**Hand-over after the customer visit: arm for a stage platform**

The customer tours a stage show and wants a performer carried on a thin platform through the air. They need a six-axis industrial robot arm with that platform. We expect to sell 1,000 a year, to shows and fairs.

- **Load and reach:** 150 kg at the tool flange, platform included, at 2.2 m from the base axis to the wrist centre. The performer puts 1,000 N anywhere on the platform, corners too.
- **Platform:** at least 1,050 x 650 mm, its open edges no thicker than 25 mm. The audience looks up at it, so no fixing may show underneath more than 80 mm in from one long edge.
- **Motion:** base, shoulder and elbow at 80°/s. The arm swings 150° each way and the platform turns 270° each way. Empty, it returns to its marks within 5 mm.
- **Safety:** loss of power or air must neither drop nor loosen anything. After an emergency stop the crew must be able to free any joint without the drives.
- **Storage:** it must still know its position after six months unplugged.
- **Site:** at most 1,200 x 900 mm on the floor and 1,100 kg. There is dust and fine gravel, 5 to 40 °C.
- **Must fit:** their floor plate, with four M24 on a 620 mm square and two 45 mm guide sleeves on the left pair; an ISO 9409-1 tool face with a 160 mm circle; a separate cabinet that supplies 400 V, 24 V and the drives. Air at 6 bar and 24 V must reach the platform for effects.
- **Cost:** works cost under €40,000 without the cabinet.

The maker builds heavy machinery. It cannot grind gear flanks, and its large pieces are deburred by hand, so keep that work short.

The designer's answer:

**What the performer asks of the arm**

1. **The worst load is a person at a far corner.** The edge rule puts the platform's near edge 120 mm from the flange axis. At 1,200 x 750 mm its far corner is then √(870² + 600²) = 1,057 mm away, so 1,000 N gives 1,057 N m, and about 1,150 with the tool's weight. Holding the platform at its centre would cut the lever to 708 mm, but the fixing would show.

2. **The shoulder carries the most.** Stretched out, the flange is 975 + 909 + 200 = 2,084 mm from the shoulder. 150 kg there gives 3,070 N m. With the arm's own weight I estimate 7,050, and 7,990 in the worst case.

**Holding the arm up**

3. **No balancer.** A spring or gas cylinder would relieve the shoulder, but it adds pivots and a charged part near a performer. A 420 mm cycloidal reducer, rated 8,200 N m, bears the whole moment.

4. **A one-sided lower arm.** A fork would need a second bearing in line with each reducer. A performer 1,057 mm sideways, and some 6 kN of weight 0.13 m off the carrier's face, tilt the shoulder reducer by about 1.8 kN m. Its main bearings take 15, so one side is enough.

5. **Links.** Offsets of 320 and 200 mm and lengths of 975 and 887 mm give 320 + 975 + √(887² + 200²) = 2,204 mm of reach. Base, turret, lower arm, elbow housing, forearm tube and tilt housing are ductile iron, sand cast: 1,000 a year pays for patterns, and welded boxes would need more hand work. The wrist housing is A356 aluminium, because its weight hangs far out.

**Six drives**

Rated and peak torque at the joint take 85 % efficiency and the gearing's limit.

| Axis | Ratio | Rated / peak, N m | Demand |
|---|---|---|---|
| 1 swing | 180 | 3,136 / 7,840 | no weight moment; about 1,700 kg m² (estimate) reaches 80°/s in 0.3 s |
| 2 shoulder | 257 | 8,200 / 20,500 | 7,990 |
| 3 elbow | 201 | 3,246 / 9,250 | performer alone 1,000 N x 1.97 m = 1,970 when level, 2,120 when tilted 35°; with tool and forearm about the rated torque (estimate) |
| 4 roll, 5 bend | 149 | 1,000 / 2,000 | 1,150 at the far corner when level, about 1,400 when tilted 35° (estimate), as the platform stands 0.6 m off the wrist |
| 6 turn | 105 | 401 / 1,025 | none when level; 1,150 x sin 20° = 393 when tilted 20° |

6. **Cost decides the wrist gearing.** Axes 4 and 5 could have cycloidal reducers as well. Instead they share one three-stage spur train (103/15, 84/14, 47/13), which we make ourselves, 2,000 sets a year. The teeth are hobbed, case hardened and left unground, and are cut thin to allow for growth. As cut they leave 8 minutes of arc of play, and after growth I estimate 5: 1.45 mrad x 1.22 m = 1.8 mm at a corner for each axis and √2 x 1.8 = 2.5 mm for both; the play of the other four has still to be added. Axes 1 and 2 share one motor type, and so do 4 and 5.

7. **Bearings.** The forearm tube turns in two angular contact bearings 422 mm apart, middle to middle. Two tapered rollers carry the bend axis, set by one shim. The reducers bring their own bearings.

8. **Holding and stopping.** Every motor has a spring-applied brake. The shoulder's holds 50 x 257 = 12,850 N m, 1.6 times the worst case. Axes 1 to 3 have Ø36 stop pins. At peak torque the shoulder's pins see 20,500 / 0.262 = 78 kN. In a crash at speed they bend and are replaced.

**A thin platform held by one edge**

9. **Sandwich.** A solid 22 mm aluminium plate weighs 53 kg, which with a 102 kg performer exceeds the payload. Two 2 mm 6061 skins on an 18 mm plywood core with 66 holes give the same thickness, and the skins weigh 9.7 kg. At the jaw's edge the moment is 1,000 N x 0.69 m. Over 20 mm between the skins and 660 mm of width, that is 26 N/mm² on average. A corner load peaks at the jaws' end, which has to be worked out.

10. **Grip.** Milled 6061 jaws overlap the edge by 60 mm, with a solid bar in the core between them. A quick tool changer would save time, but it is one more thing that can let go. Six M12 screws draw column foot and adapter onto the steel flange. With the platform tilted, bending at the flange rises to about 1,250 N m and adds 4 x 1,250 / (6 x 0.16) = 5.2 kN to a screw, against 45 kN of tightening. Without a tether nothing would keep a performer on the platform, so an anchor eye for one person (EN 795) is screwed through the upper jaw, 25 mm deep into the lower one. A fall over an edge pulls the eye sideways, 27 mm up, and tips it on its collar of 15 mm radius: 6 kN x 27 / 15 = 10.8 kN would load that M12 thread with 10,800 / (π x 12 x 25 / 2) = 23 N/mm². The eye stands 53 mm high, at the gripped edge.

**Cables, air and the crew's panel**

11. Twelve motor leads, an air hose and a tool cable rise through a sleeve on axis 1. The leads to motors 5 and 6 run through the hollow forearm. Hose and tool cable run outside, with an arch for axis 4 and a loose turn for axis 6.

12. A welded sheet-steel box behind the base holds the plugs, two boards, the battery and six guarded brake buttons. Six months on 17 Ah allows 17 / 4,380 h = 3.9 mA, so the resolvers are pulsed while the cabinet is off.

**Making it**

- Iron castings and the wrist housing: sand cast, then milled or turned. Both reducer faces of the lower arm are machined in one holding.
- Four covers and the roll gear case: gravity die cast A356, with draft. The covers' machined rims take O-rings.
- Gears: 16MnCr5, turned, hobbed and hardened. Necks and shoulders leave room for the hob.
- Trunnions, stop pins, tool flange, sleeve and cable tube: steel, turned.
- Column, jaws and button guard: 6061, milled; the adapter is turned.
- Platform: skins laser cut, core routed, bar milled, then glued.
- Gaskets: rubber, laser cut. Boards: FR4, reflow soldered.
- Box, motor guard and rail: DC01, laser cut, and bent where needed.
- Bought: motors, reducers, bearings, seals, plugs, cables, valve box, regulator, tether anchor and the tether itself, which is not drawn.

**Putting it together**

1. Screw reducer 1 and the centre gear under the turret, set it on the base, and press in the sleeve.
2. Fit motor 1, drive 2 and the shoulder's stop pins, then the lower arm.
3. Add the elbow housing with reducer 3, then motor 3.
4. Build the wrist on a bench, bolt on the forearm tube, slide both into the elbow housing and set the locknut.
5. Fit the roll gear case, its train and its cover.
6. Fit the connector box, pull in the harness and fill the oil.
7. Fit flange, adapter, column and platform, then screw in the tether anchor.

For service, the box lid opens to boards and battery, and each gear cover comes off without disturbing the motor. The leads that pass through the roll cover must be drawn out first.

**Check against the brief**

The model that follows lacks the stronger wrist drives, second brakes, weaker brakes on axes 1 and 6 and slowed release called for here; all four hold up its release, and so do the tether's pull and the skins' peak stress at the jaws' end, which are still to be worked out.

- 150 kg at 2.2 m: not yet shown. The shoulder bears it by estimate (7,990 of 8,200 N m), but without the heavier wrist drives and second brakes asked for below. The supplier must confirm the rating. Shoulder and elbow margins to be tested.
- 1,000 N anywhere: **missed for continuous holding** at the far corner, where axes 4 and 5 need 1,150 N m when level and about 1,400 when tilted, against their rated 1,000. Peak torque and brakes cover it, so long holds there go on the brakes. Axis 6 holds that corner continuously only to about 20° of tilt. With a tenth added to the estimate, axes 4 and 5 need gears for 1,550 N m and a motor of 1,550 / (0.85 x 149) = 12.2 N m. The brief asks for no tilt, so axis 6 stays, and the controller keeps long holds within 18°: 1,150 x sin 18° = 355 of its 401 N m. The shoulder has only 210 N m left for added weight and the elbow about none, so both must be worked out again.
- Platform: met, 1,200 x 750 x 22 mm (1,050 x 650 and 25 asked), fixing 60 of 80 mm in. A loaded corner sags by an estimated 13 mm, the price of a thin edge. Only the tether on the jaws' anchor keeps a performer from falling off it. An adjustable one comes with the arm and is kept short for each scene, as a free fall's 6 kN at the far corner would put 6 x 1.057 = 6.3 kN m on wrist gears that bear 2,000 N m. The pull that remains has to be worked out for anchor, platform and wrist.
- 80°/s: the gearing allows 90 or more. Stretched and fully loaded, the shoulder takes 7,990 x 1.396 / 0.85 = 13,100 W, over its motor's rated 6,000, so how long it may do that has to be worked out, and heating is to be tested.
- Swing and turn: the joints allow ±170° and ±300° (150° and 270° asked), but whether harness and hose follow that far isn't shown; their twist and slack have to be worked out. Axes 4 to 6 are limited by the controller only.
- Return within 5 mm: not shown until the play of all six axes is added up; to be tested.
- Loss of power or air: **missed** if a brake fails. The brakes close, and nothing on the platform is held by air, but each axis has one brake, so a brake test belongs in the daily routine. Should it fail, the performer drops, so axes 2 to 6 each need a second, independent brake that holds the load alone. It must close a moment after the first: both at once could put 2 x 12,850 = 25,700 N m on shoulder gearing that bears 20,500. One brake alone can put 16 x 149 = 2,384 N m on the wrist gears, over their 2,000, so the stronger ones must take that too. Axis 1's brake can put 50 x 180 = 9,000 N m on gearing that bears 7,840, and axis 6's 10 x 105 = 1,050 on 1,025, so these two need brakes of at most 43 and 9.7 N m. Room and weight for these brakes have to be worked out: behind motor 6 only 7 mm are free.
- Freeing joints: met with 24 V from the cabinet, but slow sinking is **missed**. With second brakes each button must free both on its axis. A freed shoulder sinks, so the crew must support it first. Elbow and wrist sink too: a contactor must short the freed motor's windings to slow axes 2 to 6. It may close only once the joint stands still, as its torque would add to the brake's, so its wiring has to be worked out, and the speed under full load must be tested.
- Six months unplugged: to be tested.
- Floor space: met, 1,036 x 759 of 1,200 x 900 mm without mating plugs; these and their cables must keep to the 164 mm left. Mass: met as drawn, 948 of 1,100 kg; second brakes and stronger wrist drives may add 152.
- Floor plate, tool face and supplies: met, with Ø28 holes on a 620 mm square, Ø45 seats on the left pair, a 160 mm circle, and air and 24 V at the platform's column.
- Dust, gravel and temperature: seals and gaskets are fitted; to be tested.
- Cost: not costed, so the €40,000 stays open until the parts are priced. Shared motors, the unground spur trains and cast covers serve it.

design.py (build123d, millimetres) builds the pieces and their assembly, and ends with product, the parts list, where each made piece names the folder of its shop programs. Its other words: bodies: what moves as one, the first standing still; joins: how the copies of a body hold; joints: a tree, each at 0 in the pose drawn; couples: gears, screws, belts and cables; cables: drawn only; order: each copy with the way it comes from, and how far; show: about six seconds of the product at work; stands: false if it is held, hung or bolted down; mounted: what a wall, door or bench holds; carries: the load of its use; yearly: how many are made in a year; spec: the ratings, loads, sizes and flows of such a product; turn: leaves its place by turning; drives: what moves each axis; tools: tool points with their payload. Part 1 of 5:

FILE: design.py
"""Six-axis industrial robot, 150 kg payload and 2.2 m reach, carrying a stage platform.

Each link has its own frame: X forward, Y to the robot's left, Z up. The lower arm lies along its X, with Z along its two axes.
"""

import functools
import math
from bisect import bisect
from collections import namedtuple
from itertools import accumulate

from build123d import *


# ---------------------------------------------------------------- axes
shoulder_offset, shoulder_height = 320, 680
lower_arm_length, elbow_offset, forearm_length, wrist_length = 975, 200, 887, 200
pose = dict(swing=0, shoulder=63, elbow=-71, roll=0, bend=-82, turn=21)
limits = dict(swing=(-170, 170), shoulder=(-65, 140), elbow=(-180, 70), roll=(-300, 300), bend=(-130, 130), turn=(-300, 300))
payload_kg = 150

# ---------------------------------------------------------------- standard parts
Thread = namedtuple("Thread", "pitch drill clear head sink key")
metric = {
    3: Thread(0.5, 2.5, 3.4, 5.5, 6.5, 2.5),
    4: Thread(0.7, 3.3, 4.5, 7, 8, 3),
    5: Thread(0.8, 4.2, 5.5, 8.5, 10, 4),
    6: Thread(1, 5, 6.6, 10, 11, 5),
    8: Thread(1.25, 6.8, 9, 13, 15, 6),
    10: Thread(1.5, 8.5, 11, 16, 18, 8),
    12: Thread(1.75, 10.2, 13.5, 18, 20, 10),
    16: Thread(2, 14, 17.5, 24, 26, 14),
    20: Thread(2.5, 17.5, 22, 30, 33, 17),
}
drill_point = 140
press, wheel_press = 0.02, 0.06  # interference of a bearing's rings and of the first wheel's small seat, and of the second wheel's large one
cup_press = 0.09  # of a large steel ring in aluminium, which stays tight to 80 degrees C
slip, pilot_play = 0.04, 0.12  # a small spigot under its bored seat, and a large one under its milled seat
edge_break = 0.4  # on cut edges that a hand meets
blend, small_blend = 8, 4  # in the castings' inside corners
plug_thread, plug_pitch, plug_drill, plug_length = 10, 1, 9, 8  # oil plug DIN 906 M10 x 1
seal_leads = {50: (1.75, 4), 90: (2.25, 5), 100: (2.75, 6), 140: (3.5, 7.5)}  # height and length of a shaft's lead-in, after DIN 3760
flat_head = 2.24  # ISO 10642, as a share of the thread
mark_diameter, mark_depth = 6, 6  # zero marks: a straight edge lies against two gauge pins, one in each link, when the axis stands at 0
clamp_sizes = {"Harness clamp": 44, "Arm clamp": 31, "Wrist clamp": 21, "Hose clamp": 18}  # each grips its bundle: 14, 8, 4 and 2 leads
harness_clamp, arm_clamp, lead_clamp, hose_clamp = clamp_sizes.values()
clamp_screw, clamp_screw_length, clamp_thread = 8, 16, 15
Lifting = namedtuple("Lifting", "size depth pad", defaults=(None,))  # a thread in a flat pad, for a swivel hoist ring that is taken off after the lift
heavy_lifting, arm_lifting, wrist_lifting = Lifting(20, 30, 26), Lifting(16, 26, 20), Lifting(12, 18)


def polar(radius, angle, centre=(0, 0)):
    return centre[0] + radius * math.cos(math.radians(angle)), centre[1] + radius * math.sin(math.radians(angle))


def grid(xs, ys):
    return [(x, y) for x in xs for y in ys]


class Bolts(namedtuple("Bolts", "size length count circle depth start", defaults=(0, 0))):
    """A ring of screws: thread, screw length, number, pitch circle, depth of the tapped holes, first angle."""

    def points(self, centre=(0, 0)):
        return [polar(self.circle / 2, self.start + 360 * k / self.count, centre) for k in range(self.count)]


class Ring(namedtuple("Ring", "bore outer width")):
    @property
    def seat(self):
        """The bore that it is pressed into."""
        return self.outer - press

    @property
    def journal(self):
        """The shaft that it is pressed onto; a small bearing takes half the interference (k5)."""
        return self.bore + (press if self.bore > 20 else press / 2)


front_bearing, rear_bearing = Ring(120, 165, 22), Ring(110, 150, 20)  # 71924, 71922
trunnion_bearing, cup_width = Ring(100, 140, 25), 20  # tapered roller bearing 32920
second_bearing, first_bearing = Ring(25, 52, 15), Ring(17, 40, 12)  # NJ 205 and NJ 203, with clearance C3 for their tight seats; their rings are fitted apart
end_float = 0.5  # of each shaft between the ribs of its two bearings; housing, cover and shaft together stray 0.4 at most
front_seal, wrist_seal, sleeve_seal, tube_seal = Ring(140, 170, 12), Ring(100, 120, 7), Ring(90, 110, 12), Ring(50, 65, 8)  # shaft seals of DIN 3760 form A
locknut = Ring(110, 145, 19)  # KM22, M110 x 2
locknut_pitch = 2
lock_washer, lock_rim, lock_tabs = Ring(110, 154, 1.75), 133, 19  # MB22
lock_tongue, lock_slot = (14, 50.5), (16, 50.3)  # width, and distance from the axis
trunnion_shim = Ring(100.2, 110, 0.5)  # peeled to the measured gap, so that the bearings of axis 5 have their preload
grease_ring = Ring(100.2, 137, 0.5)  # it stands in the shim's place on the dry side, and its rim runs on the cup
Gland = namedtuple("Gland", "cord width depth")  # an O-ring and its groove
flange_gland, cover_gland = Gland(2.5, 3.2, 2), Gland(2, 2.5, 1.5)
Key = namedtuple("Key", "width height length sunk")  # DIN 6885 A

# Servo motors, flanges after IEC 60072 FF215, FF165, FF130 and FF100
# Motors 2 and 3 hold the arm's weight all the time: their rated 38 and 19 N m ask 15 and 16 kPa of the air gap, which a shut motor gives for long
Motor = namedtuple("Motor", "side corner length cap plate pilot bolts shaft collar reach key outlet iron kg")
Iron = namedtuple("Iron", "stator rotor start stack")  # both diameters, where the winding begins, and the length of the laminations
large_motor = Motor(190, 36, 285, 55, 17, 180, Bolts(12, 35, 4, 215, 22, 45), 28, 16, 60, Key(8, 7, 36, 4), 200, Iron(176, 112, 21, 130), 31)
elbow_motor = Motor(155, 35, 225, 45, 15, 130, Bolts(10, 30, 4, 165, 18, 45), 24, 8, 50, Key(8, 7, 32, 4), 155, Iron(136, 90, 19, 94), 17)
wrist_motor = Motor(126, 30, 185, 35, 13, 110, Bolts(8, 25, 4, 130, 14, 45), 19, 4, 26, Key(6, 6, 14, 3.5), 125, Iron(106, 72, 18, 62), 9)
turn_motor = Motor(96, 21, 170, 22, 8, 80, Bolts(6, 16, 4, 100, 11, 45), 14, 4, 30, Key(5, 5, 18, 3), 82, Iron(80, 54, 18, 62), 4.6)
motor_pilot_height, motor_seat_depth, end_turns = 3, 4, 12
motor_seal_section = 6  # a lip seal in each motor's pilot keeps the gear oil from its winding and brake
shaft_threads = {28: 8, 24: 8, 19: 6, 14: 5}  # in the end of a motor's shaft

# Cycloidal reducers; heights count from the carrier's face toward the motor
Reducer = namedtuple("Reducer", "outer body carrier length flange seat bore pinion motor_face case_bolts carrier_bolts ratio kg")
swing_reducer = Reducer(440, 375, 320, 135, 95, 120, 138, 144, 161, Bolts(12, 40, 18, 410, 19, 10), Bolts(16, 50, 12, 270, 28, 15), 35.6, 80)
shoulder_reducer = Reducer(420, 360, 315, 150, 38, 70, 60, 44, 240, Bolts(12, 50, 24, 393, 22), Bolts(16, 55, 15, 240, 30), 257, 115)  # with no balancer, it bears the whole weight moment
elbow_reducer = Reducer(300, 250, 215, 115, 30, 55, 50, 36, 185, Bolts(10, 40, 16, 277, 18), Bolts(12, 45, 18, 175, 24), 201, 44)
turn_reducer = Reducer(160, 132, 110, 58, 15, 35, 30, 24, 84, Bolts(6, 30, 12, 147, 13), Bolts(8, 25, 12, 74, 16), 105, 7)
case_gap, case_pilot, case_seat_depth, carrier_seat_depth = 7, 15, 18, 5
case_ring_offset, carrier_ring_radius = 3.5, 117  # of their O-rings
case_room = 1.5  # the cored chamber is this much wider than the seat, which leaves 6 mm round the case's tail
carrier_recess, carrier_recess_depth, carrier_oil_hole = 8, 9, polar(95, 30)  # a cap in the recess shuts the carrier's bore; the swing reducer drains into the base

# Spur gears, 20 degrees; "foot" is the height of their lower face over the gear room's datum, "thin" what each tooth gives to the backlash
Gear = namedtuple("Gear", "module teeth shift width foot thin")
centre_gear, swing_pinion = Gear(2.5, 106, 0, 22, 0, 0.1), Gear(2.5, 21, 0, 26, 0, 0.1)
wrist_pinion, first_wheel = Gear(1.25, 15, 0.3, 17, 21, 0.03), Gear(1.25, 103, -0.3, 16, 21, 0.1)
first_pinion, second_wheel = Gear(2, 14, 0.3, 22, 41, 0.03), Gear(2, 84, -0.3, 20, 42, 0.12)
second_pinion, output_wheel = Gear(4, 13, 0.4, 40, 1, 0.04), Gear(4, 47, -0.4, 38, 2, 0.13)


def centres(a, b):
    return a.module * (a.teeth + b.teeth) / 2


def tip_radius(gear):
    return gear.module * (gear.teeth / 2 + 1 + gear.shift)


def shaft_places(ways):
    """Where second shaft, first shaft and motor stand round an output wheel, from the direction of each step."""
    second = polar(centres(output_wheel, second_pinion), ways[0])
    first = polar(centres(second_wheel, first_pinion), ways[1], second)
    return second, first, polar(centres(first_wheel, wrist_pinion), ways[2], first)


# Axes 4 and 5 share one three-stage train, 149 to 1; at 1000 N m its flanks bear 1280 N/mm2 at most
# The shafts run on fixed centres, bored in one set-up with the dowel holes, and nothing is set: seats, dowels and spigots stray 0.07 together
# The flanks stay as they come from hardening, so the wheels' teeth are hobbed thinner for their growth and run-out
roll_ways, bend_ways = (24, 90, 158), (0, 0, 0)
roll_shafts, bend_shafts = shaft_places(roll_ways), shaft_places(bend_ways)
train_motor, train_floor, train_rim, train_journal = -22, -2, 38, 64  # motor seat, cast floor, cover joint, outer bearings
train_wall, pinion_hole, motor_relief = 18, 40, 2  # the rim leaves 3 mm and more of land inside the cover's seal
first_seat, second_seat, first_collar, second_collar = 22, 44, 24, 31
first_key, second_key = Key(6, 6, 25, 3.5), Key(12, 8, 18, 5)  # they back up the press fits, which hold twice the peak torque
first_hub, second_hub, first_hub_foot = 46, 64, 2
pinion_hub, pinion_cone, pinion_cone_length, pinion_neck, pinion_neck_length = 37, 23, 8, 16, 13
output_bore, output_spigot, output_spigot_length = 50, 60, 4
output_recess, output_web = 160, 16  # the wheel reaches over the bearing of axis 5
output_bolts, output_sink = Bolts(10, 30, 8, 80, 22, 22.5), 11
# Spring dowels ISO 8752 of 10 mm carry the torque; each joins two parts only, and gives to what their holes stray, so that the spigot alone centres
output_dowel, output_dowels = 10.1, [polar(output_bolts.circle / 2, 90 * k) for k in range(4)]
output_dowel_length, output_dowel_depth, output_dowel_wall = 24, 10, 2

# Covers: a flange, and a dome on it
cover_flange, cover_inset, cover_wall, cover_draft, cover_round = 10, 14, 5, 12, 12
cover_screw, cover_screw_length, cover_thread, cover_edge, cover_spot = 6, 20, 14, 7, 1
dowel, dowel_length = 6, 16
slot_travel, slot_play = 0.6, 0.02  # of each pair of dowels the second stands in a slot that points at the first, so that their distance may stray
gear_cover_height, cable_cover_height, tilt_cap_height = 48, 30, 28
cover_boss_wall, cover_blend, cover_seal_inset = 6, 2, 12.6
gear_cover_roof, cover_pad, cover_rib, cover_rib_foot = 7, 76, 8, 30  # a cross of ribs ties the second bearing's pad to the walls
cover_flutes, cover_flute_width, cover_flute_depth = [(-45, 75), (230, 470)], 5, 1.5  # along the gear cover

# Hard stops of axes 1 to 3, met up to about 2 degrees past each end of the range: a pin with a damper against a bare pin or a cast lug
# A pin bears the drive's peak torque, 78 kN on axis 2. In a crash at speed it bends and is replaced: the short ones yield at 100 kN and fold at 170,
# which their sockets and lugs bear
stop_pin, stop_head, stop_head_height, stop_boss, short_boss = 36, 46, 6, 32, 40
stop_screw, stop_screw_length, stop_thread, stop_floor = 10, 80, 16, 67
Stop = namedtuple("Stop", "length sunk damper")  # the damper is stretched over its pin
long_stop, short_stop = Stop(160, 60, Ring(35, 52, 60)), Stop(98, 60, Ring(35, 60, 32))
swing_stop_radius = 260
shoulder_stop_radius, shoulder_stop_angles, shoulder_stop_face = 262, (-79, 154), -70  # from upright, forward positive
elbow_stop_radius, elbow_stop_angle, elbow_lug_angle = 182, 35, 37
elbow_stop = polar(elbow_stop_radius, elbow_stop_angle)

# ---------------------------------------------------------------- base
base_skirt, base_deck, base_boss = 8, 196, 210
base_flat, base_side, base_lean, base_wall = 322, 182, 7, 12
base_roof, base_rib, base_rib_foot, base_ring, base_ring_foot = base_deck - 18, 14, 110, 160, 125  # a ring and eight ribs under the deck
base_seat = base_boss - carrier_seat_depth
base_screw_seat, base_boss_radius = base_seat - 28, 182
front_boss, front_boss_place, front_boss_height, front_boss_lean = (140, 100), (base_flat - 20, 0), 150, 9
front_boss_wall = 20  # thicker than the drum's, so that it freezes toward its riser
foot_reach, foot_width, foot_corner, foot_height = 477, 190, 60, 46
rib_thickness, rib_foot, rib_head = 18, 425, 322
anchor_places = grid((-310, 310), (-310, 310))
anchor_hole, anchor_spot, anchor_seat = 28, 56, 44  # for four M24 x 100 bolts, which belong to the site's floor plate
guide_sleeve, guide_sleeve_depth = 45, 12
jack_places, jack_thread = [polar(48, way + 100, polar(438, way)) for way in (45, 135, 225, 315)], 10
neck_face, neck_width, neck_height, neck_wall = -387, 280, 160, 30
neck_places, neck_screw, neck_screw_length, neck_thread = grid((-123, 123), (62, 125)), 8, 16, 18
base_stop, base_stop_foot = (-swing_stop_radius, 0), 120
sleeve_bore, sleeve_collar, sleeve_collar_height, sleeve_top = 80, 100, 6, 436
sleeve_seat, sleeve_press = base_screw_seat, 0.09
bushing_bore, bushing_lip, bushing_length = 64, 7, 16  # in both ends of the sleeve
base_clamp, base_clamp_face = (-205, 36), 98
sump_drain, drain_height = (0, -80), 70  # a hose leads the oil of axis 1 to a cock in the right wall
base_mark = (0, 235)
base_lifts = [polar(275, 45 + 90 * k) for k in range(4)]  # their pads lie level with the reducer's boss; the base is machined on them
base_earths, earth_thread = [(-123, 89), (123, 89)], 14  # on the bare face of the tunnel

# ---------------------------------------------------------------- turret
turret_seat = base_seat + swing_reducer.seat
turret_flange, turret_flange_top, turret_drum, turret_drum_top, turret_top = 223, 358, 198, 408, 426
swing_motor_way = 165
swing_motor_place = polar(centres(centre_gear, swing_pinion), swing_motor_way)
swing_pad = [(-95, 0, 66), (*swing_motor_place, 122), (-200, 0, 78), (*swing_motor_place, 122)]
swing_room_top, swing_pinion_hole = 394, 72
centre_gear_foot, centre_gear_bore, centre_gear_sink = base_seat + swing_reducer.motor_face, 110, 7
centre_gear_bolts = Bolts(6, 25, 6, 126, 13)
swing_pinion_hub, swing_pinion_length = 42, 46
swing_plugs = [(-20, -128), (20, 165)]
shoulder_carrier_face = -130
shoulder_seat = shoulder_carrier_face + shoulder_reducer.seat
shoulder_pad = shoulder_carrier_face + shoulder_reducer.motor_face
shoulder_ring, shoulder_pad_radius = 213, 124
shoulder_gear_room = 169  # the oil chamber narrows to this radius behind the reducer's case
shoulder_plugs = [polar(152, 25), polar(152, -130)]
shoulder_drain, shoulder_drain_face, shoulder_drain_depth, plug_boss = polar(162, 90), 124, 88, 16
crown_boss, crown_height = 12, 226  # on top of the ring, for the zero mark of axis 2
drum_rib, drum_rib_radius, drum_rib_top, drum_rib_angle = 16, 186, 66, 45
cheek_wall = 12
cheek_rows = [  # height, rear, front, right, left, fullness
    (338, 50, 395, -52, 160, 4),
    (410, 50, 415, -52, 160, 4),
    (480, 56, 462, -52, 138, 4),
    (560, 62, 500, -52, 92, 4),
    (620, 96, 512, -50, 62, 4),
    (690, 130, 510, -46, 46, 4),
]
cheek_window, chin_window = (165, 465, 56), (402, 36)  # core holes
turret_lug, turret_lug_hole = (20, 150, 566, 614), (40, 590)
lug_thickness = 20
turret_lift_radius, turret_lift_angle = 230, 40  # two points on the ring, over the middle of the turret and of the folded robot

# ---------------------------------------------------------------- lower arm
elbow_carrier_face = -160
arm_parting, arm_wall = -200, 18
arm_rows = [  # along, rear, front, outer, inner, fullness
    (-186, -186, 186, -258, -131, 5),
    (20, -186, 186, -258, -131, 5),
    (120, -170, 170, -257, -130, 5),
    (220, -148, 148, -256, -124, 5),
    (340, -134, 130, -254, -108, 5),
    (500, -126, 122, -252, -110, 5),
    (640, -122, 120, -250, -137, 5),
    (780, -124, 124, -248, -148, 5),
    (890, -133, 133, -247, -158, 5),
    (960, -138, 138, -246, -162, 5),
    (1113, -138, 138, -246, -162, 5),
]
Hub = namedtuple("Hub", "x face reducer radius wall dish relief")
arm_hubs = [Hub(0, shoulder_carrier_face, shoulder_reducer, 164, 30, 140, 96), Hub(lower_arm_length, elbow_carrier_face, elbow_reducer, 122, 25, 104, 68)]
hub_drain, hub_drain_inset, hub_margin = 9, 20, 3  # four reamed holes in each hub hold the arm for machining, and show if a cap leaks
arm_entry, arm_exit, arm_core_hole = (275, -133, arm_parting), (480, 0, -120), (740, 60)  # cable windows and a core hole
arm_window, liner_length, liner_wall = (104, 64), 36, 3
arm_entry_clamp, arm_marks = (150, -170, arm_parting), [(218, -123), (793, -111)]
arm_bevel, arm_bevel_radius = (450, 92, -134), 1700
arm_clamps, arm_clamp_face = [(420, 52), (800, 52)], -262
shoulder_lug, elbow_lug = (24, -76), (20, -111)  # radius and top
shoulder_lug_length = 96  # the elbow's lug is a curved rib, which is struck on its ends
arm_lift = (390, -137, arm_parting)  # at the arm's middle of mass

# ---------------------------------------------------------------- elbow housing and forearm
elbow_seat = elbow_carrier_face + elbow_reducer.seat
elbow_pad = elbow_carrier_face + elbow_reducer.motor_face
elbow_ring, elbow_pad_radius = 158, 100
elbow_plugs = [polar(113, -90), polar(113, 180)]
elbow_clamp = (-70, 22, -118)
barrel_rear, barrel_front, roll_motor_face = -211, 250, -243
barrel_spigot, barrel_spigot_length = 158, 4  # it ends flush with the rear bearing, so that the locknut stands free for a hook spanner
barrel_end = barrel_rear - barrel_spigot_length
barrel_radius, barrel_bore, barrel_room, barrel_nose, barrel_tail = 90, 70, 73, 103, 104
fin_ends, fin_top, fin_holes = (-175, 205), 338, [(-60, 318), (60, 318)]
fin_eye, fin_eye_place = 20, (0, 312)  # for a shackle
front_bearing_seat, front_seal_seat, rear_bearing_seat = 206, 236, -195
tube_face, tube_flange, tube_flange_thickness, tube_body = 280, 200, 18, 114
tube_spigot, tube_spigot_length = 88, 5
tube_bolts = Bolts(10, 45, 12, 170, 30, 15)  # their heads bear on the iron flange: a socket reaches them along the tube on the bench, and an open spanner in service
tube_dowel, tube_dowel_length, tube_dowel_place = 10, 20, (0, 82.5)
roll_datum = roll_motor_face + train_motor
tube_end = roll_datum - output_web - tube_face
tube_room = [(0, 40), (38, 40), (38, -20), (45, -50), (45, -460), (22, -500), (22, -605), (0, -605)]  # cored
gear_case_outline = [(0, 0, 118), (*roll_shafts[0], 111), (*roll_shafts[1], 92), (*roll_shafts[2], 87)]
gear_case_front, gear_case_face, gear_case_stations = -25, roll_datum - barrel_rear, 14  # its neck houses the locknut
gear_case_bolts, gear_case_sunk = Bolts(10, 65, 8, 176, 24, roll_ways[0] + 22.5), -13
gear_case_washer, gear_case_sink = Ring(10.5, 20, 2), 21  # 300 HV; at 35 kN a screw the aluminium bears 180 N/mm2, and friction holds 3700 N m
case_dowel, case_dowel_length, case_dowel_places = 12, 30, [polar(91, roll_ways[0] + way) for way in (90, 270)]  # they fix the last mesh
gear_case_plugs, roll_cover_plugs = [(178, 92), (128, 188)], [(-66, 22), (40, 190)]
cable_tube_bore, cable_tube_collar, cable_tube_top = 42, 56, 92
guard_outline, guard_knee, guard_nose, guard_nose_angle = [(-236, 162), (40, 214), (40, 306), (-236, 312)], 60, 90, 55
guard_sheet, guard_screw, guard_screw_length = 1.5, 6, 10
guard_places = grid((-22, 22), (35, 95))
rail_top, rail_side, rail_width, rail_sheet, rail_screw_length = 252, 248, 9, 3, 30  # it guards the cables over the gear case
rail_spacer = Ring(6.4, 10, 6)

# ---------------------------------------------------------------- wrist
wrist_outline = [(0, 0, 118), (440, 0, 100)]  # in the gear room's frame, whose X runs back along the forearm
bend_datum, wrist_right = 119, -142
wrist_left = bend_datum + train_rim
wrist_rear = tube_face - forearm_length
fork_gap, fork_throat, fork_corner, fork_draft, neck_blend = 90, -190, 28, 1.2, 6
scoop_start, scoop_angle = 52, 37  # the throat falls back above and below, for the tool at both ends of axis 5
neck_rows = [  # along, right, left, bottom, top, fullness
    (wrist_rear + 20, -97, 97, -97, 97, 2),
    (-560, -99, 99, -96, 96, 2.1),
    (-510, -112, 118, -94, 94, 2.6),
    (-460, -122, 134, -92, 92, 3.2),
    (-400, -124, 138, -90, 90, 3.5),
]
wrist_flange_thickness, wrist_cable_bore, neck_room = 34, 75, 70
wrist_pad, wrist_pad_size = (-355, 95, 115), (90, 60)
lead_plug, lead_plug_length = (-165, -123, 36), 70  # its clamp's screw
gear_cover_stations, cable_cover_stations = 18, 12
gear_cover_plugs = [(70, 66), (460, -40)]
wrist_clamp = (250, 0)  # on the cable cover
trunnion_shoulder, cup_boss = 106, 156
cage_room, cage_depth = 131, 5  # the abutment of a 32920
seal_floor, seal_stop_bore = 93.5, 110  # the shoulder that the seal is pressed against
trunnion_collar, trunnion_spigot_length = 110, 5
tilt_side, tilt_boss, tilt_radius, tilt_bore, tilt_nose, tilt_rear = 88, 54, 80, 63, 86, -66
tilt_cap_stations, tilt_cable_hole, tilt_room = 6, 46, 67
trunnion_screws = dict(geared=80, plain=65)
motor_socket, motor_plug, motor_plug_screw, motor_plug_screw_length = (6, 36, 20), 25, 4, 35  # motor 6 is plugged through the trunnion once it is in
motor_inserts = (11, 9)  # power and resolver contacts; their sizes key the plug
flange_diameter, flange_thickness, flange_back, flange_rim = 200, 28, 176, 14
flange_recess, flange_recess_depth, flange_sink = 100, 8, 17  # ISO 9409-1, 160 circle
flange_bolts, flange_dowel, flange_dowel_length = Bolts(12, 170, 12, 160, 16), 12, 24
turn_carrier_face = wrist_length - flange_thickness
turn_seat = turn_carrier_face - turn_reducer.seat

# ---------------------------------------------------------------- tool and platform, over the flange's face
# The platform carries a person: six screws draw column foot and adapter onto the steel flange, and nothing that holds it is worked by air or current
adapter_diameter, adapter_height, adapter_collar, adapter_collar_top = 200, 140, 238, 42
adapter_neck, adapter_neck_height = 196, 14  # it clears the fork at both ends of axis 5
adapter_spigot, adapter_bore, adapter_room, foot_seat = 6, 80, 110, 120  # a spigot and a dowel locate each end
adapter_places = flange_bolts.points()[1::2]
flange_dowel_place, foot_dowel_place = flange_bolts.points()[::flange_bolts.count // 2]
adapter_washer = Ring(13, 24, 2.5)  # 300 HV
foot_clamp = (-35, -118)  # under the column's foot; it ends the loose turn of axis 6
column_depth, column_width, column_plate, column_height, column_corner = 180, 260, 15, 210, 8
column_screw, column_screw_length, column_thread, column_pitch = 8, 30, 24, 70
column_places = grid((-column_pitch, 0, column_pitch), ((column_plate - column_width) / 2, (column_width - column_plate) / 2))
web_place, web_heights, web_window, cheek_window_size = 45, [column_height / 2 + k * column_pitch for k in (-1, 0, 1)], (90, 120), (70, 70)
jaw_foot = adapter_height + column_plate + column_height
platform_width, platform_depth, platform_thickness, platform_edge, platform_corner = 1200, 750, 22, 120, 5
platform_skin, spine_width, spine_depth, spine_corner = 2, 700, 70, 8  # two skins are glued on a plywood core, with a bar where the jaws grip
core_hole, core_holes = 80, grid(range(310, 811, 100), range(-500, 501, 100))
jaw_lip, jaw_width, jaw_depth, jaw_heel, jaw_corner = 15, 660, 60, 85, 12
jaw_body, jaw_flare, jaw_floor, jaw_window = jaw_lip + platform_thickness, 65, 10, (140, 200)  # behind the platform's edge
jaw_plate, jaw_chamfer, jaw_screw, jaw_screw_length, heel_screw_length, heel_thread = 10, 3, 8, 45, 25, 18
jaw_places, heel_places = ([(x, y) for y in range(-300, 301, 60)] for x in (platform_edge + 20, platform_edge - 18))
tether_place, tether_screw, tether_screw_length, tether_thread = (platform_edge - 16, 30), 12, 35, 27  # the anchor of the performer's tether, between two heel screws
valve_box, valve_box_height = (110, 66, 56), 175
valve_places = [(x, valve_box_height) for x in (-62, 18)]

# ---------------------------------------------------------------- connector housing
box_depth, box_width, box_floor, box_height, box_sheet, box_lip, box_wall = 238, 560, 6, 220, 2, 26, 160
bend_radius, box_seam = 2, 0.3
gasket, gasket_gap = 2, 1.6  # free, and squeezed
box_window = (200, 104, 82)  # width, height, middle over the floor
Hatch = namedtuple("Hatch", "middle size window screws")
lid_hatch = Hatch((-97.5, 0), (185, 540), (145, 500), grid((-180, -15), (-260, -87, 87, 260)))
panel_hatch = Hatch((0, 121), (540, 188), (500, 148), grid((-260, -87, 87, 260), (37, 205)) + grid((-260, 260), (121,)))
hatch_corner = 6
box_screw, box_screw_length, clinch_shank, standoff, standoff_height = 6, 12, 8.7, 4.2, 10
Socket = namedtuple("Socket", "place shell flange screws")
power_socket = Socket((30, 121), (44, 120), (68, 144), (54, 130))
signal_socket = Socket((-180, 90), (36, 36), (56, 56), (44, 44))
tool_socket = Socket((-80, 110), (28, 28), (48, 48), (36, 36))
socket_screw, socket_screw_length, socket_depth = 4, 8, 26
button, button_depth, button_places = 16, 30, grid((140, 185, 230), (165, 125))
shroud, shroud_place, shroud_hole, shroud_screw_length = (130, 80, 15), (185, 145), 22, 25  # the buttons lie 9 mm under its face
shroud_screws = [(shroud_place[0] + side * 22.5, shroud_place[1]) for side in (-1, 1)]
board_thickness, board_hole, board_margin, board_corner, board_span = 1.6, 3.2, 5, 3, 110
measuring_board, measuring_board_place = (140, 120), (-98, 186)
brake_board, brake_board_place = (100, 90), (-105, -190)
resolver_headers, signal_header, battery_header = [(22 * k - 55, -46) for k in range(6)], (-60, 34), (-62, 16)
brake_feed_header, brake_out_header, button_headers = (-22, 36), (14, 36), [(12 * k - 30, -35) for k in range(6)]
battery, battery_place, battery_ears = (66, 74, 36), (-135, 72), 86  # two D cells (ER34615) side by side
regulator_place, regulator_screws, hose_hole, hose_place = (-45, 185), [(-14, 0), (14, 0)], 20, (-213, 236)
regulator_port = (0, 42, 97)
# Protective earth: one lead to a terminal, each on a toothed washer and a spot that is masked from the coat
earth_stud, earth_stud_length, earth_screw_length = 6, 16, 12
earth_washer, earth_lug, lug_barrel = Ring(6.4, 11, 0.7), Ring(6.5, 12, 1), (12, 7, 14)  # the barrel's offset, diameter and height
floor_earths, panel_earth, lid_earth, earth_window = [(-55, y) for y in (-70, -95, -120)], (92, 66), (-70, -110), 26


# ================================================================ shapes that the pieces are built from
def face(origin, outward, x=None):
    """A machined face, with its Z pointing out of the metal."""
    return Plane(origin, x_dir=x or ((0, 1, 0) if outward[0] else (1, 0, 0)), z_dir=outward)


def on(plane, points=((0, 0),), z=0):
    return Locations(*[plane.location * Pos(x, y, z) for x, y in points])


@functools.cache
def revolved(corners):
    with BuildPart() as part:
        with BuildSketch(Plane.XZ) as half:
            Polygon(*[c[:2] for c in corners], align=None)
            for r, z, *radius in corners:
                if radius:
                    fillet(half.vertices().sort_by_distance((r, z, 0))[0], radius[0])
        revolve(axis=Axis.Z)
    return part.part


class Turned(BasePartObject):
    """A body of revolution about Z through corners (r, z), or (r, z, fillet radius)."""

    def __init__(self, corners, mode=Mode.ADD):
        super().__init__(revolved(tuple(corners)), mode=mode)


class Disc(Turned):
    """A disc or ring from z0 to z1, its outer edges chamfered by lead."""

    def __init__(self, outer, z0, z1, bore=0, lead=0, mode=Mode.ADD):
        r = outer / 2
        rim = [(r - lead, z0), (r, z0 + lead), (r, z1 - lead), (r - lead, z1)] if lead else [(r, z0), (r, z1)]
        super().__init__([(bore / 2, z0), *rim, (bore / 2, z1)], mode)


class Boss(Turned):
    """A cast boss with its face at z = 0, which widens by its draft on the way down."""

    def __init__(self, radius, height, draft=2, mode=Mode.ADD):
        super().__init__([(0, 0), (radius, 0), (radius + height * math.tan(math.radians(draft)), -height), (0, -height)], mode)


class Bore(Turned):
    """A flat-bottomed hole below z = 0 with a lead-in; "over" also clears that much above it."""

    def __init__(self, d, depth, lead=0, over=0):
        mouth = [(d / 2 + lead, 0), (d / 2, -lead)] if lead else [(d / 2, over)]
        super().__init__([(0, over), *mouth, (d / 2, -depth), (0, -depth)], Mode.SUBTRACT)


def point_length(d):
    return d / 2 / math.tan(math.radians(drill_point / 2))


def drilled_depth(size, depth):
    return depth + 2 * metric[size].pitch


class Tapped(Turned):
    """A tapped hole: the thread, the drilled hole past it, and the drill's point."""

    def __init__(self, size, depth, drilled=None, mode=Mode.SUBTRACT):
        core, end = metric[size].drill, drilled or drilled_depth(size, depth)
        super().__init__([(0, 0), (size / 2, 0), (size / 2, -depth), (core / 2, -depth), (core / 2, -end), (0, -end - point_length(core))], mode)


class Reamed(Turned):
    """A blind dowel hole, 1 mm deeper than the dowel, over its pilot hole."""

    def __init__(self, d, depth):
        pilot, end = d - 0.2, depth + 2
        super().__init__([(0, 0), (d / 2, 0), (d / 2, -depth - 1), (pilot / 2, -depth - 1), (pilot / 2, -end), (0, -end - point_length(pilot))], Mode.SUBTRACT)


def dowel_slot(d, places):
    """The outline of the slot for the second dowel of a pair."""
    (x0, y0), (x1, y1) = places
    with BuildSketch() as slot:
        with Locations((x1, y1)):
            SlotOverall(d + slot_travel, d + slot_play, rotation=math.degrees(math.atan2(y1 - y0, x1 - x0)))
    return slot.sketch


def inset(circles, by):
    return [(x, y, r - by) for x, y, r in circles]


def belt(circles):
    """The arcs (x, y, r, from, to) of an outline drawn anticlockwise round circles (x, y, r)."""
    if len(circles) == 1:
        return [(*circles[0], -90, 90), (*circles[0], 90, 270)]
    leave = [math.degrees(math.atan2(b[1] - a[1], b[0] - a[0]) - math.acos((a[2] - b[2]) / math.dist(a[:2], b[:2]))) for a, b in zip(circles, circles[1:] + circles[:1])]
    return [(*c, leave[k - 1], leave[k - 1] + (leave[k] - leave[k - 1]) % 360) for k, c in enumerate(circles)]


def belt_edges(circles):
    arcs = [Edge.make_three_point_arc(*[polar(r, a, (x, y)) for a in (a0, (a0 + a1) / 2, a1)]) for x, y, r, a0, a1 in belt(circles)]
    if len(circles) == 1:
        return arcs
    return [edge for a, b in zip(arcs, arcs[1:] + arcs[:1]) for edge in (a, Edge.make_line(a @ 1, b @ 0))]


class Belted(BaseSketchObject):
    """The outline round circles, as a sketch."""

    def __init__(self, circles, mode=Mode.ADD):
        super().__init__(Face(Wire(belt_edges(circles))), mode=mode)


def stations(circles, count):
    """Evenly spaced screw places along a cover's rim, from the middle of its first arc."""
    edges = belt_edges(inset(circles, cover_edge))
    run = [0, *accumulate(e.length for e in edges)]
    spots = [(run[1] / 2 + run[-1] * k / count) % run[-1] for k in range(count)]
    points = [edges[(i := bisect(run, s) - 1)] @ ((s - run[i]) / edges[i].length) for s in spots]
    return [(round(p.X, 1), round(p.Y, 1)) for p in points]


def rim_holes(circles, count, dowelled=True):
    """Screw places and dowel places of a cover."""
    points = stations(circles, count)
    dowels = points[:: count // 2] if dowelled else []
    return [p for p in points if p not in dowels], dowels


class Groove(Disc):
    """An O-ring's groove above z = 0."""

    def __init__(self, radius, gland=flange_gland):
        super().__init__(2 * radius + gland.width, 0, gland.depth, 2 * radius - gland.width, mode=Mode.SUBTRACT)


class StopSeat(Turned):
    """A stop pin's socket, with the tapped hole in its floor."""

    def __init__(self, stop):
        r, size, core, end = stop_pin / 2, stop_screw / 2, metric[stop_screw].drill, stop.sunk + drilled_depth(stop_screw, stop_thread)
        super().__init__([(0, 0), (r + 1, 0), (r, -1), (r, -stop.sunk), (size, -stop.sunk), (size, -stop.sunk - stop_thread), (core / 2, -stop.sunk - stop_thread), (core / 2, -end),
                          (0, -end - point_length(core))], Mode.SUBTRACT)


class Mark(Turned):
    """A zero mark: the hole for a gauge pin."""

    def __init__(self):
        r = mark_diameter / 2
        super().__init__([(0, 2), (r, 2), (r, -mark_depth), (0, -mark_depth - point_length(mark_diameter))], Mode.SUBTRACT)


def seal_lead(seal, z, way=1, r=None):
    """The corners of the lead-in of a shaft that enters its seal with its end at z, listed with z rising."""
    (height, length), r = seal_leads[seal.bore], r or seal.bore / 2
    return [(seal.bore / 2 - height, z), (r, z + way * length)][::way]


class Teeth(BaseSketchObject):
    """An involute spur gear with a gap on +X."""

    def __init__(self, gear):
        m, z, angle = gear.module, gear.teeth, math.radians(20)
        base, tip, root = m * z / 2 * math.cos(angle), tip_radius(gear), m * (z / 2 - 1.25 + gear.shift)
        involute = lambda a: math.tan(a) - a
        thick = (math.pi / 2 + 2 * gear.shift * math.tan(angle) - gear.thin / m) / z + involute(angle)
        gap = lambda r: 180 / z - math.degrees(thick - involute(math.acos(base / r)))
        foot = max(base, root + 0.35 * m)
        flank = [(r, gap(r)) for r in (foot + (tip - foot) * f for f in (0, 0.12, 0.35, 0.65, 1))]
        land = max(flank[0][1] - math.degrees((0.33 if m < 4 else 0.42) * m / root), 0.05)
        edges = []
        for k in range(z):
            at = lambda r, a: Vector(*polar(r, 360 * k / z + a))
            rise, fall = [at(r, a) for r, a in flank], [at(r, 360 / z - a) for r, a in reversed(flank)]
            heel = root + 0.1 * m, land + (0.56 if base > root + m / 2 else 0.68) * (flank[0][1] - land)
            edges += [
                Edge.make_spline([at(foot, -flank[0][1]), at(heel[0], -heel[1]), at(root, 0), at(*heel), rise[0]]),
                Edge.make_spline(rise),
                Edge.make_three_point_arc(rise[-1], at(tip, 180 / z), fall[0]),
                Edge.make_spline(fall),
            ]
        super().__init__(Face(Wire(edges)))


def keyway_top(shaft, key):
    return shaft / 2 - key.sunk + key.height + 0.3


class Keyway(BasePartObject):
    """A keyway on +X through a hub."""

    def __init__(self, shaft, key, z0, z1):
        super().__init__(Solid.make_box(keyway_top(shaft, key), key.width, z1 - z0, Plane((0, -key.width / 2, z0))), mode=Mode.SUBTRACT)


def section(x, y0, y1, z0, z1, n, mid, slope):
    """The outline across X at x, widest at height mid. n: 2 an ellipse, 6 nearly square. Both halves lean in by slope, the draft."""
    y, half, edges = (y0 + y1) / 2, (y1 - y0) / 2, []
    for high in (z1 - mid, z0 - mid):
        lean = min(slope * abs(high), 0.6 * half)
        turns = [k * math.pi / 400 for k in range(401)]
        rise = [abs(math.sin(t)) ** (2 / n) if 0 < k < 400 else 0 for k, t in enumerate(turns)]
        fine = [Vector(x, y + (half - lean * r) * math.copysign(abs(math.cos(t)) ** (2 / n), math.cos(t)), mid + high * r) for t, r in zip(turns, rise)]
        run = [0, *accumulate((b - a).length for a, b in zip(fine, fine[1:]))]
        spots = [(bisect(run, s := run[-1] * k / 12) - 1, s) for k in range(1, 12)]
        points = [fine[0], *(fine[i] + (fine[i + 1] - fine[i]) * ((s - run[i]) / (run[i + 1] - run[i])) for i, s in spots), fine[-1]]
        ways = [Vector(0, -lean, way * high).normalized() * (run[-1] / 12) for way in (1, -1)]
        edges.append(Edge.make_spline(points, ways, parameters=list(range(13)), scale=False))
    return Wire(edges)


def rounded(row, depth, how):
    """Rows that close an end over depth: a "dome", or a "barrel" about Z."""
    x, y0, y1, z0, z1, n, mid = row
    y, out = (y0 + y1) / 2, []
    for f in (0.12, 0.2, 0.3, 0.4, 0.5, 0.6, 0.7, 0.8, 0.87, 0.93, 0.97, 0.99, 1):
        fz = f if how == "dome" else 1 - (1 - f) ** 4 * 1.3
        out.append((x + depth * (1 - math.sqrt(1 - f * f)), y + (y0 - y) * f, y + (y1 - y) * f, mid + (z0 - mid) * fz, mid + (z1 - mid) * fz, n, mid))
    return out


def even(rows):
    """Rows at even steps, on curves that pass through the given ones and never overshoot them."""
    steps = [math.hypot(b[0] - a[0], max(abs(v - u) for u, v in zip(a[1:5], b[1:5]))) for a, b in zip(rows, rows[1:])]
    rates = [[(v - u) / h for u, v in zip(a, b)] for a, b, h in zip(rows, rows[1:], steps)]
    slopes = [rates[0], *([2 * p * q / (p + q) if p * q > 0 else 0 for p, q in zip(a, b)] for a, b in zip(rates, rates[1:])), rates[-1]]
    out, count = [], min(max(round(sum(steps) / 25), 10), 40)
    for i in range(count):
        s, k = i * sum(steps) / (count - 1), 0
        while k < len(steps) - 1 and s > steps[k]:
            s, k = s - steps[k], k + 1
        t, h = s / steps[k], steps[k]
        out.append([(1 + 2 * t) * (1 - t) ** 2 * a + t * (1 - t) ** 2 * h * p + t * t * (3 - 2 * t) * b + t * t * (t - 1) * h * q for a, b, p, q in zip(rows[k], rows[k + 1], slopes[k], slopes[k + 1])])
    return out


def flowing(rows, mid=0, wall=0, start=None, end=None, at=Plane.XY, draft=2):
    """A smooth cast body along X through rows (x, y0, y1, z0, z1, n), parted at z = mid. With wall: the room inside it. start, end: (depth, how) closes that end."""
    rows = [(x, y0 + wall, y1 - wall, z0 + wall, z1 - wall, n, mid) for x, y0, y1, z0, z1, n in rows]
    if start:
        rows = rounded((rows[0][0] + wall, *rows[0][1:]), start[0] - wall, start[1]) + rows[1:]
    if end:
        rows = rows[:-1] + rounded((rows[-1][0] - wall, *rows[-1][1:]), wall - end[0], end[1])[::-1]
    rows = even(rows)
    near = [(rows[max(k - 1, 0)], rows[min(k + 1, len(rows) - 1)]) for k in range(len(rows))]
    steep = [min(math.hypot(1, max(abs(b[1] - a[1]), abs(b[2] - a[2])) / (b[0] - a[0])), 4) for a, b in near]
    return Solid.make_loft([at * section(*r, math.tan(math.radians(draft)) * s) for r, s in zip(rows, steep)])


# ================================================================ base
base_top = face((0, 0, base_boss), (0, 0, 1))
base_underside = face((0, 0, 0), (0, 0, -1))
base_rear = face((neck_face, 0, 0), (-1, 0, 0), (0, -1, 0))
base_right = face((0, (drain_height - base_skirt) * math.tan(math.radians(base_lean)) - base_flat, drain_height), (0, *polar(1, 180 - base_lean)))
base_clamp_seat = face((*base_clamp, base_clamp_face), (0, 0, -1))
base_sump = face((*sump_drain, base_screw_seat - 3), (0, 0, -1))
base_marks = [face((*base_mark, base_deck), (0, 0, 1))]
guide_places = anchor_places[1::2]  # both in the left feet, so that they are bored in one set-up


def octagon(flat, side):
    return [(flat, side), (side, flat), (-side, flat), (-flat, side), (-flat, -side), (-side, -flat), (side, -flat), (flat, -side)]


@functools.cache
def base_skin():
    with BuildPart() as part:
        with BuildSketch(Plane.XY.offset(base_skirt)) as drum:
            Polygon(*octagon(base_flat, base_side), align=None)
            fillet(drum.vertices(), 45)
        extrude(amount=base_deck - base_skirt, taper=base_lean)
        fillet(part.edges().group_by(Axis.Z)[-1], 12)
        with BuildSketch(Plane.XY.offset(base_skirt)):  # the boss in front
            with Locations(front_boss_place):
                RectangleRounded(*front_boss, 25)
        extrude(amount=front_boss_height, taper=front_boss_lean)
        fillet(part.edges(Select.NEW).filter_by(lambda edge: edge.center().Z > base_skirt + 1), blend)
        for way in (45, 135):  # four feet, each between two ribs
            diagonal = Plane.XY.offset(base_skirt).rotated((0, 0, way))
            with BuildSketch(diagonal):
                RectangleRounded(2 * foot_reach, foot_width, foot_corner)
            extrude(amount=foot_height - base_skirt, taper=3)
            fillet(part.edges(Select.NEW).filter_by(lambda edge: edge.center().Z > base_skirt + 1), blend)
            with BuildSketch(diagonal):
                RectangleRounded(2 * foot_reach, foot_width, foot_corner)
                Rectangle(2 * (base_flat + 40), 2 * foot_width, mode=Mode.SUBTRACT)
            extrude(amount=-base_skirt, taper=3)
            for side in (-1, 1):
                for height, reach, thickness in ((foot_height - 2, rib_foot, rib_thickness + 6), (base_deck - 6, rib_head, rib_thickness)):
                    with BuildSketch(diagonal.offset(height - base_skirt)):
                        with Locations((0, side * (foot_width / 2 - rib_thickness))):
                            RectangleRounded(2 * reach, thickness, 6)
                loft(ruled=True)
        with BuildSketch(base_rear):  # the cable tunnel to the connector housing
            with Locations((0, base_skirt)):
                tunnel = Trapezoid(neck_width + 6, neck_height - base_skirt, 88, align=(Align.CENTER, Align.MIN))
            fillet(tunnel.vertices().group_by(Axis.Y)[-1], 14)
        extrude(amount=-110)
        fillet(part.edges(Select.NEW).filter_by(lambda edge: edge.center().Z > base_skirt + 1), blend)
        with on(base_top, [base_stop]):
            Boss(stop_boss, base_boss - base_deck + 10, 2)
        with on(base_top):
            Boss(base_boss_radius, base_boss - base_deck + 5, 20)
        fillet(part.edges(Select.NEW), blend)
        with on(base_top, base_lifts):
            Boss(heavy_lifting.pad, base_boss - base_deck + 5, 10)
        fillet(part.edges(Select.NEW), small_blend)
    return part.part


def front_boss_room():
    with BuildPart() as part:
        with BuildSketch(Plane.XY.offset(base_skirt - 20)):
            with Locations(front_boss_place):
                RectangleRounded(*[size - 2 * (front_boss_wall - 20 * math.tan(math.radians(front_boss_lean))) for size in front_boss], 32)
        extrude(amount=front_boss_height - front_boss_wall + 20, taper=front_boss_lean)
        fillet(part.edges().group_by(Axis.Z)[-1], small_blend)
    return part.part


@functools.cache
def base_room():
    with BuildPart() as part:
        with BuildSketch(Plane.XY.offset(base_skirt - 20)) as hollow:
            Polygon(*octagon(base_flat - base_wall + 2, base_side - base_wall / 2), align=None)
            fillet(hollow.vertices(), 35)
        extrude(amount=base_roof - base_skirt + 20, taper=base_lean)
        Turned([(0, base_deck), (base_ring + base_rib + 4, base_deck), (base_ring + base_rib, base_ring_foot, small_blend), (base_ring, base_ring_foot, small_blend),
                (base_ring - 2, base_screw_seat - 3, small_blend), (0, base_screw_seat - 3)], Mode.SUBTRACT)
        with BuildSketch(Plane.XY.offset(base_rib_foot)):
            with PolarLocations(base_ring + 100, 8, 22.5):
                Rectangle(200, base_rib)
            with Locations(base_stop):  # across the boss of the stop
                Rectangle(base_rib, 2 * swing_stop_radius * math.tan(math.pi / 8))
        extrude(amount=base_deck - base_rib_foot, mode=Mode.SUBTRACT)
        fillet(part.edges().group_by(Axis.Z)[-1], blend)
        with BuildSketch(Plane.XY.offset(base_skirt - 20)):
            with Locations((neck_face + 30, 0)):
                RectangleRounded(190, neck_width - 2 * neck_wall - 6, 10)
        extrude(amount=neck_height - base_skirt + 4, taper=2)
        add(front_boss_room())
        with on(base_underside, [base_stop], -base_stop_foot):
            Boss(stop_boss, base_deck - base_stop_foot, 4, Mode.SUBTRACT)
        with on(base_clamp_seat):
            Boss(16, base_deck - base_clamp_face, 3, Mode.SUBTRACT)
        Turned([(0, 100), (sleeve_seal.bore / 2 - 3, 100), (sleeve_seal.bore / 2 - 4, base_boss + 30), (0, base_boss + 30)])
        Turned([(0, base_seat - 3), (108, base_seat - 3), (110, base_boss + 30), (0, base_boss + 30)])
    return part.part

def make_base():
    bolts = swing_reducer.carrier_bolts
    with BuildPart() as part:
        add(base_skin())
        add(base_room(), mode=Mode.SUBTRACT)
        with on(base_top):
            Bore(swing_reducer.carrier, carrier_seat_depth, 1)
        with on(base_top, bolts.points()):
            Bore(metric[bolts.size].clear, 45)
        with on(base_underside, bolts.points(), -base_screw_seat):
            Bore(metric[bolts.size].sink, 0, over=10)
        with on(base_underside, z=-sleeve_seat):
            Bore(sleeve_collar + 6, 0, over=10)
            Bore(sleeve_seal.bore, 30, 1)
        with on(Plane.XY, anchor_places, anchor_seat):
            Bore(anchor_spot, 0, over=5)
            Bore(anchor_hole, anchor_seat)
        with on(base_underside, [(x, -y) for x, y in guide_places]):
            Bore(guide_sleeve, guide_sleeve_depth, 1)
        with on(Plane.XY, jack_places, foot_height):
            Bore(jack_thread, foot_height)
        with on(base_rear, neck_places):
            Tapped(neck_screw, neck_thread)
        with on(base_rear, base_earths):
            Tapped(earth_stud, earth_thread)
        with on(base_top, base_lifts):
            Bore(heavy_lifting.size, base_boss - base_roof + 1)
        with on(base_top, [base_stop]):
            StopSeat(long_stop)
        with on(base_clamp_seat):
            Tapped(clamp_screw, clamp_thread)
        with on(base_sump):
            Bore(plug_thread, 30)
        with on(base_right):
            Bore(plug_thread, base_wall + 3)
        with Locations(*base_marks):
            Mark()
    return part.part


def sleeve_profile():
    r, top = sleeve_seal.bore / 2, sleeve_top - sleeve_seat
    outer = [(sleeve_collar / 2, -sleeve_collar_height), (sleeve_collar / 2, 0), (r + sleeve_press / 2, 0), (r + sleeve_press / 2, 26), (r, 28), *seal_lead(sleeve_seal, top, -1)]
    return outer, plain_bore(sleeve_bore, -sleeve_collar_height, top)


def from_profile(outer, inner=None):
    """The corners of a turned piece, from its outside and its bore, both listed with z rising."""
    return outer + (inner or [(0, outer[0][1]), (0, outer[-1][1])])[::-1]


def make_cable_sleeve():
    with BuildPart() as part:
        Turned(from_profile(*sleeve_profile()))
    return part.part


def stop_pin_profile(stop):
    r, head, neck = (stop_pin - slip) / 2, stop_head / 2, stop.length - stop_head_height
    return [(r - 1, 0), (r, 1), (r, neck), (head, neck), (head, stop.length - 1), (head - 1, stop.length)]


def headed_pin(stop):
    with BuildPart() as part:
        Turned(from_profile(stop_pin_profile(stop)))
        with on(Plane.XY, z=stop.length):
            Bore(metric[stop_screw].sink, stop.length - stop_floor)
            Bore(metric[stop_screw].clear, stop.length)
    return part.part


def make_stop_pin():
    return headed_pin(long_stop)


def make_short_stop_pin():
    return headed_pin(short_stop)


# ================================================================ turret
turret_underside = face((0, 0, turret_seat), (0, 0, -1))
turret_deck = face((0, 0, turret_top), (0, 0, 1))
turret_right = face((shoulder_offset, shoulder_seat, shoulder_height), (0, -1, 0))
turret_left = face((shoulder_offset, shoulder_pad, shoulder_height), (0, 1, 0))
shoulder_axis = face((shoulder_offset, 0, shoulder_height), (0, 1, 0))
shoulder_stops = [polar(shoulder_stop_radius, 90 - a) for a in shoulder_stop_angles]
swing_motor_holes = [polar(large_motor.bolts.circle / 2, swing_motor_way + a, swing_motor_place) for a in (45, 135, 225, 315)]
cheek_plane = Plane((0, 0, 0), x_dir=(0, 0, 1), z_dir=(0, 1, 0))
cheek_end = (60, "dome")
turret_drain = face((shoulder_offset + shoulder_drain[0], shoulder_drain_face, shoulder_height - shoulder_drain[1]), (0, 1, 0))
turret_marks = [face((0, turret_flange, (turret_seat + turret_flange_top) / 2), (0, 1, 0)), face((shoulder_offset, 0, shoulder_height + crown_height), (0, 0, 1))]
turret_lifts = [face((shoulder_offset + side * x, 0, shoulder_height + z), (side * x, 0, z)) for z, x in [polar(turret_lift_radius, turret_lift_angle)] for side in (-1, 1)]


@functools.cache
def turret_drums():
    """Flange, deck and shoulder barrel, with the boss of the swing stop: all that the cheek joins."""
    with BuildPart() as part:
        Turned([(0, turret_seat), (turret_flange, turret_seat), (turret_flange, turret_flange_top - 2, 5), (turret_drum, turret_flange_top + 1, 6),
                (turret_drum, turret_drum_top - 2, 16), (0, turret_drum_top + 10)])
        with BuildSketch(Plane.XY.offset(turret_flange_top - 6)):
            Belted([(0.7 * x, 0.7 * y, 0.7 * r) for x, y, r in swing_pad])
        with BuildSketch(Plane.XY.offset(swing_room_top)) as pad:
            Belted(swing_pad)
        loft(ruled=True)
        extrude(pad.sketch, amount=turret_top - swing_room_top)
        with on(shoulder_axis):
            Turned([(0, shoulder_seat), (shoulder_ring, shoulder_seat), (shoulder_ring + 2, 0), (shoulder_ring + 1, 30, 14), (184, 38, 6), (181, 72, 14),
                    (shoulder_pad_radius + 12, 88, 8), (shoulder_pad_radius, shoulder_pad), (0, shoulder_pad)])
        with on(turret_underside, [(swing_stop_radius, 0)]):
            Boss(stop_boss + 6, long_stop.sunk + 30, 3)
    return part.part


@functools.cache
def turret_bosses():
    """The shoulder's stops, each on a web from the ring; the drain's way through the cheek, the zero mark's boss, the lifting pads and the rib on the drum."""
    with BuildPart() as part:
        for angle, place in zip(shoulder_stop_angles, shoulder_stops):
            with BuildSketch(turret_right.offset(shoulder_seat)) as web:
                Belted([(*polar(shoulder_ring - 20, 90 - angle), short_boss + 10), (*place, short_boss + 3)])
            extrude(amount=-shoulder_seat - 4, taper=2)
            extrude(web.sketch, amount=-18, taper=2)
        with on(turret_right, shoulder_stops, shoulder_seat - shoulder_stop_face):
            Boss(short_boss - 1, 16)
        with on(turret_drain):
            Boss(plug_boss, shoulder_drain_depth + 6)
        with on(turret_marks[1]):
            Boss(crown_boss, crown_height - shoulder_ring + 4, 10)
        with Locations(*turret_lifts):
            Boss(heavy_lifting.pad - 6, turret_lift_radius - shoulder_ring + 5, 10)
        with BuildSketch(shoulder_axis.offset(20)):
            SlotArc(Edge.make_circle(drum_rib_radius, start_angle=0, end_angle=drum_rib_angle), drum_rib + 4)
        extrude(amount=drum_rib_top - 20, taper=3)
    return part.part


@functools.cache
def turret_skin():
    rear, front, low, high = turret_lug
    with BuildPart() as part:
        add(turret_drums())
        add(flowing(cheek_rows, start=cheek_end, at=cheek_plane))
        barrel_joint = part.edges(Select.NEW).filter_by(lambda edge: edge.center().Z > 440 and edge.center().X > 105)
        with BuildSketch(Plane.XZ):  # the lug for the harness clamp
            with Locations(((rear + front) / 2, (low + high) / 2)):
                RectangleRounded(front - rear, high - low, 16)
        extrude(amount=lug_thickness / 2, taper=3, both=True)
        fillet(part.edges().filter_by(lambda edge: any(joint.distance_to(edge @ 0.5) < 0.01 for joint in barrel_joint)), blend)
        add(turret_bosses())
    return part.part


@functools.cache
def turret_rooms():
    """The two oil chambers and the hollow cheek, each running out through its openings."""
    with BuildPart() as swing:
        r = swing_reducer.body / 2 - 3
        Turned([(0, turret_seat - 45), (r, turret_seat - 40), (r, swing_room_top - 2, 12), (sleeve_seal.bore / 2 + 3, swing_room_top, 4), (sleeve_seal.bore / 2 + 3, turret_top + 30), (0, turret_top + 32)])
        with on(Plane.XY, [swing_motor_place]):
            Turned([(0, 347), (swing_pinion_hole / 2, 348, 6), (swing_pinion_hole / 2, turret_top - 10), (0, turret_top - 10)])
    with BuildPart() as shoulder:
        r, wide, step = shoulder_reducer.body / 2 - 3, shoulder_reducer.body / 2 + case_room, shoulder_seat + case_seat_depth - 1
        tail = shoulder_carrier_face + shoulder_reducer.length
        with on(shoulder_axis):
            Turned([(0, shoulder_seat - 45), (r - 2, shoulder_seat - 45), (r - 1, step), (wide, step), (wide, tail + 2, blend), (shoulder_gear_room, tail + 12, blend),
                    (shoulder_gear_room, 46, 14), (118, 76, 20), (swing_pinion_hole / 2, 78), (swing_pinion_hole / 2 - 1, shoulder_pad + 35), (0, shoulder_pad + 35)])
    with BuildPart() as cheek:
        add(flowing(cheek_rows[:4], wall=cheek_wall, start=cheek_end, at=cheek_plane))
        add([turret_drums(), turret_bosses()], mode=Mode.SUBTRACT)
        with on(face((0, -90, 0), (0, -1, 0)), [cheek_window[:2]]):
            Boss(cheek_window[2] / 2 - 2, 70)
        with on(face((480, 0, chin_window[0]), (1, 0, 0))):
            Turned([(0, 2), (chin_window[1] / 2, 0), (chin_window[1] / 2, -125), (0, -125)])
    return swing.part, shoulder.part, cheek.part.solids().sort_by(SortBy.VOLUME)[-1]
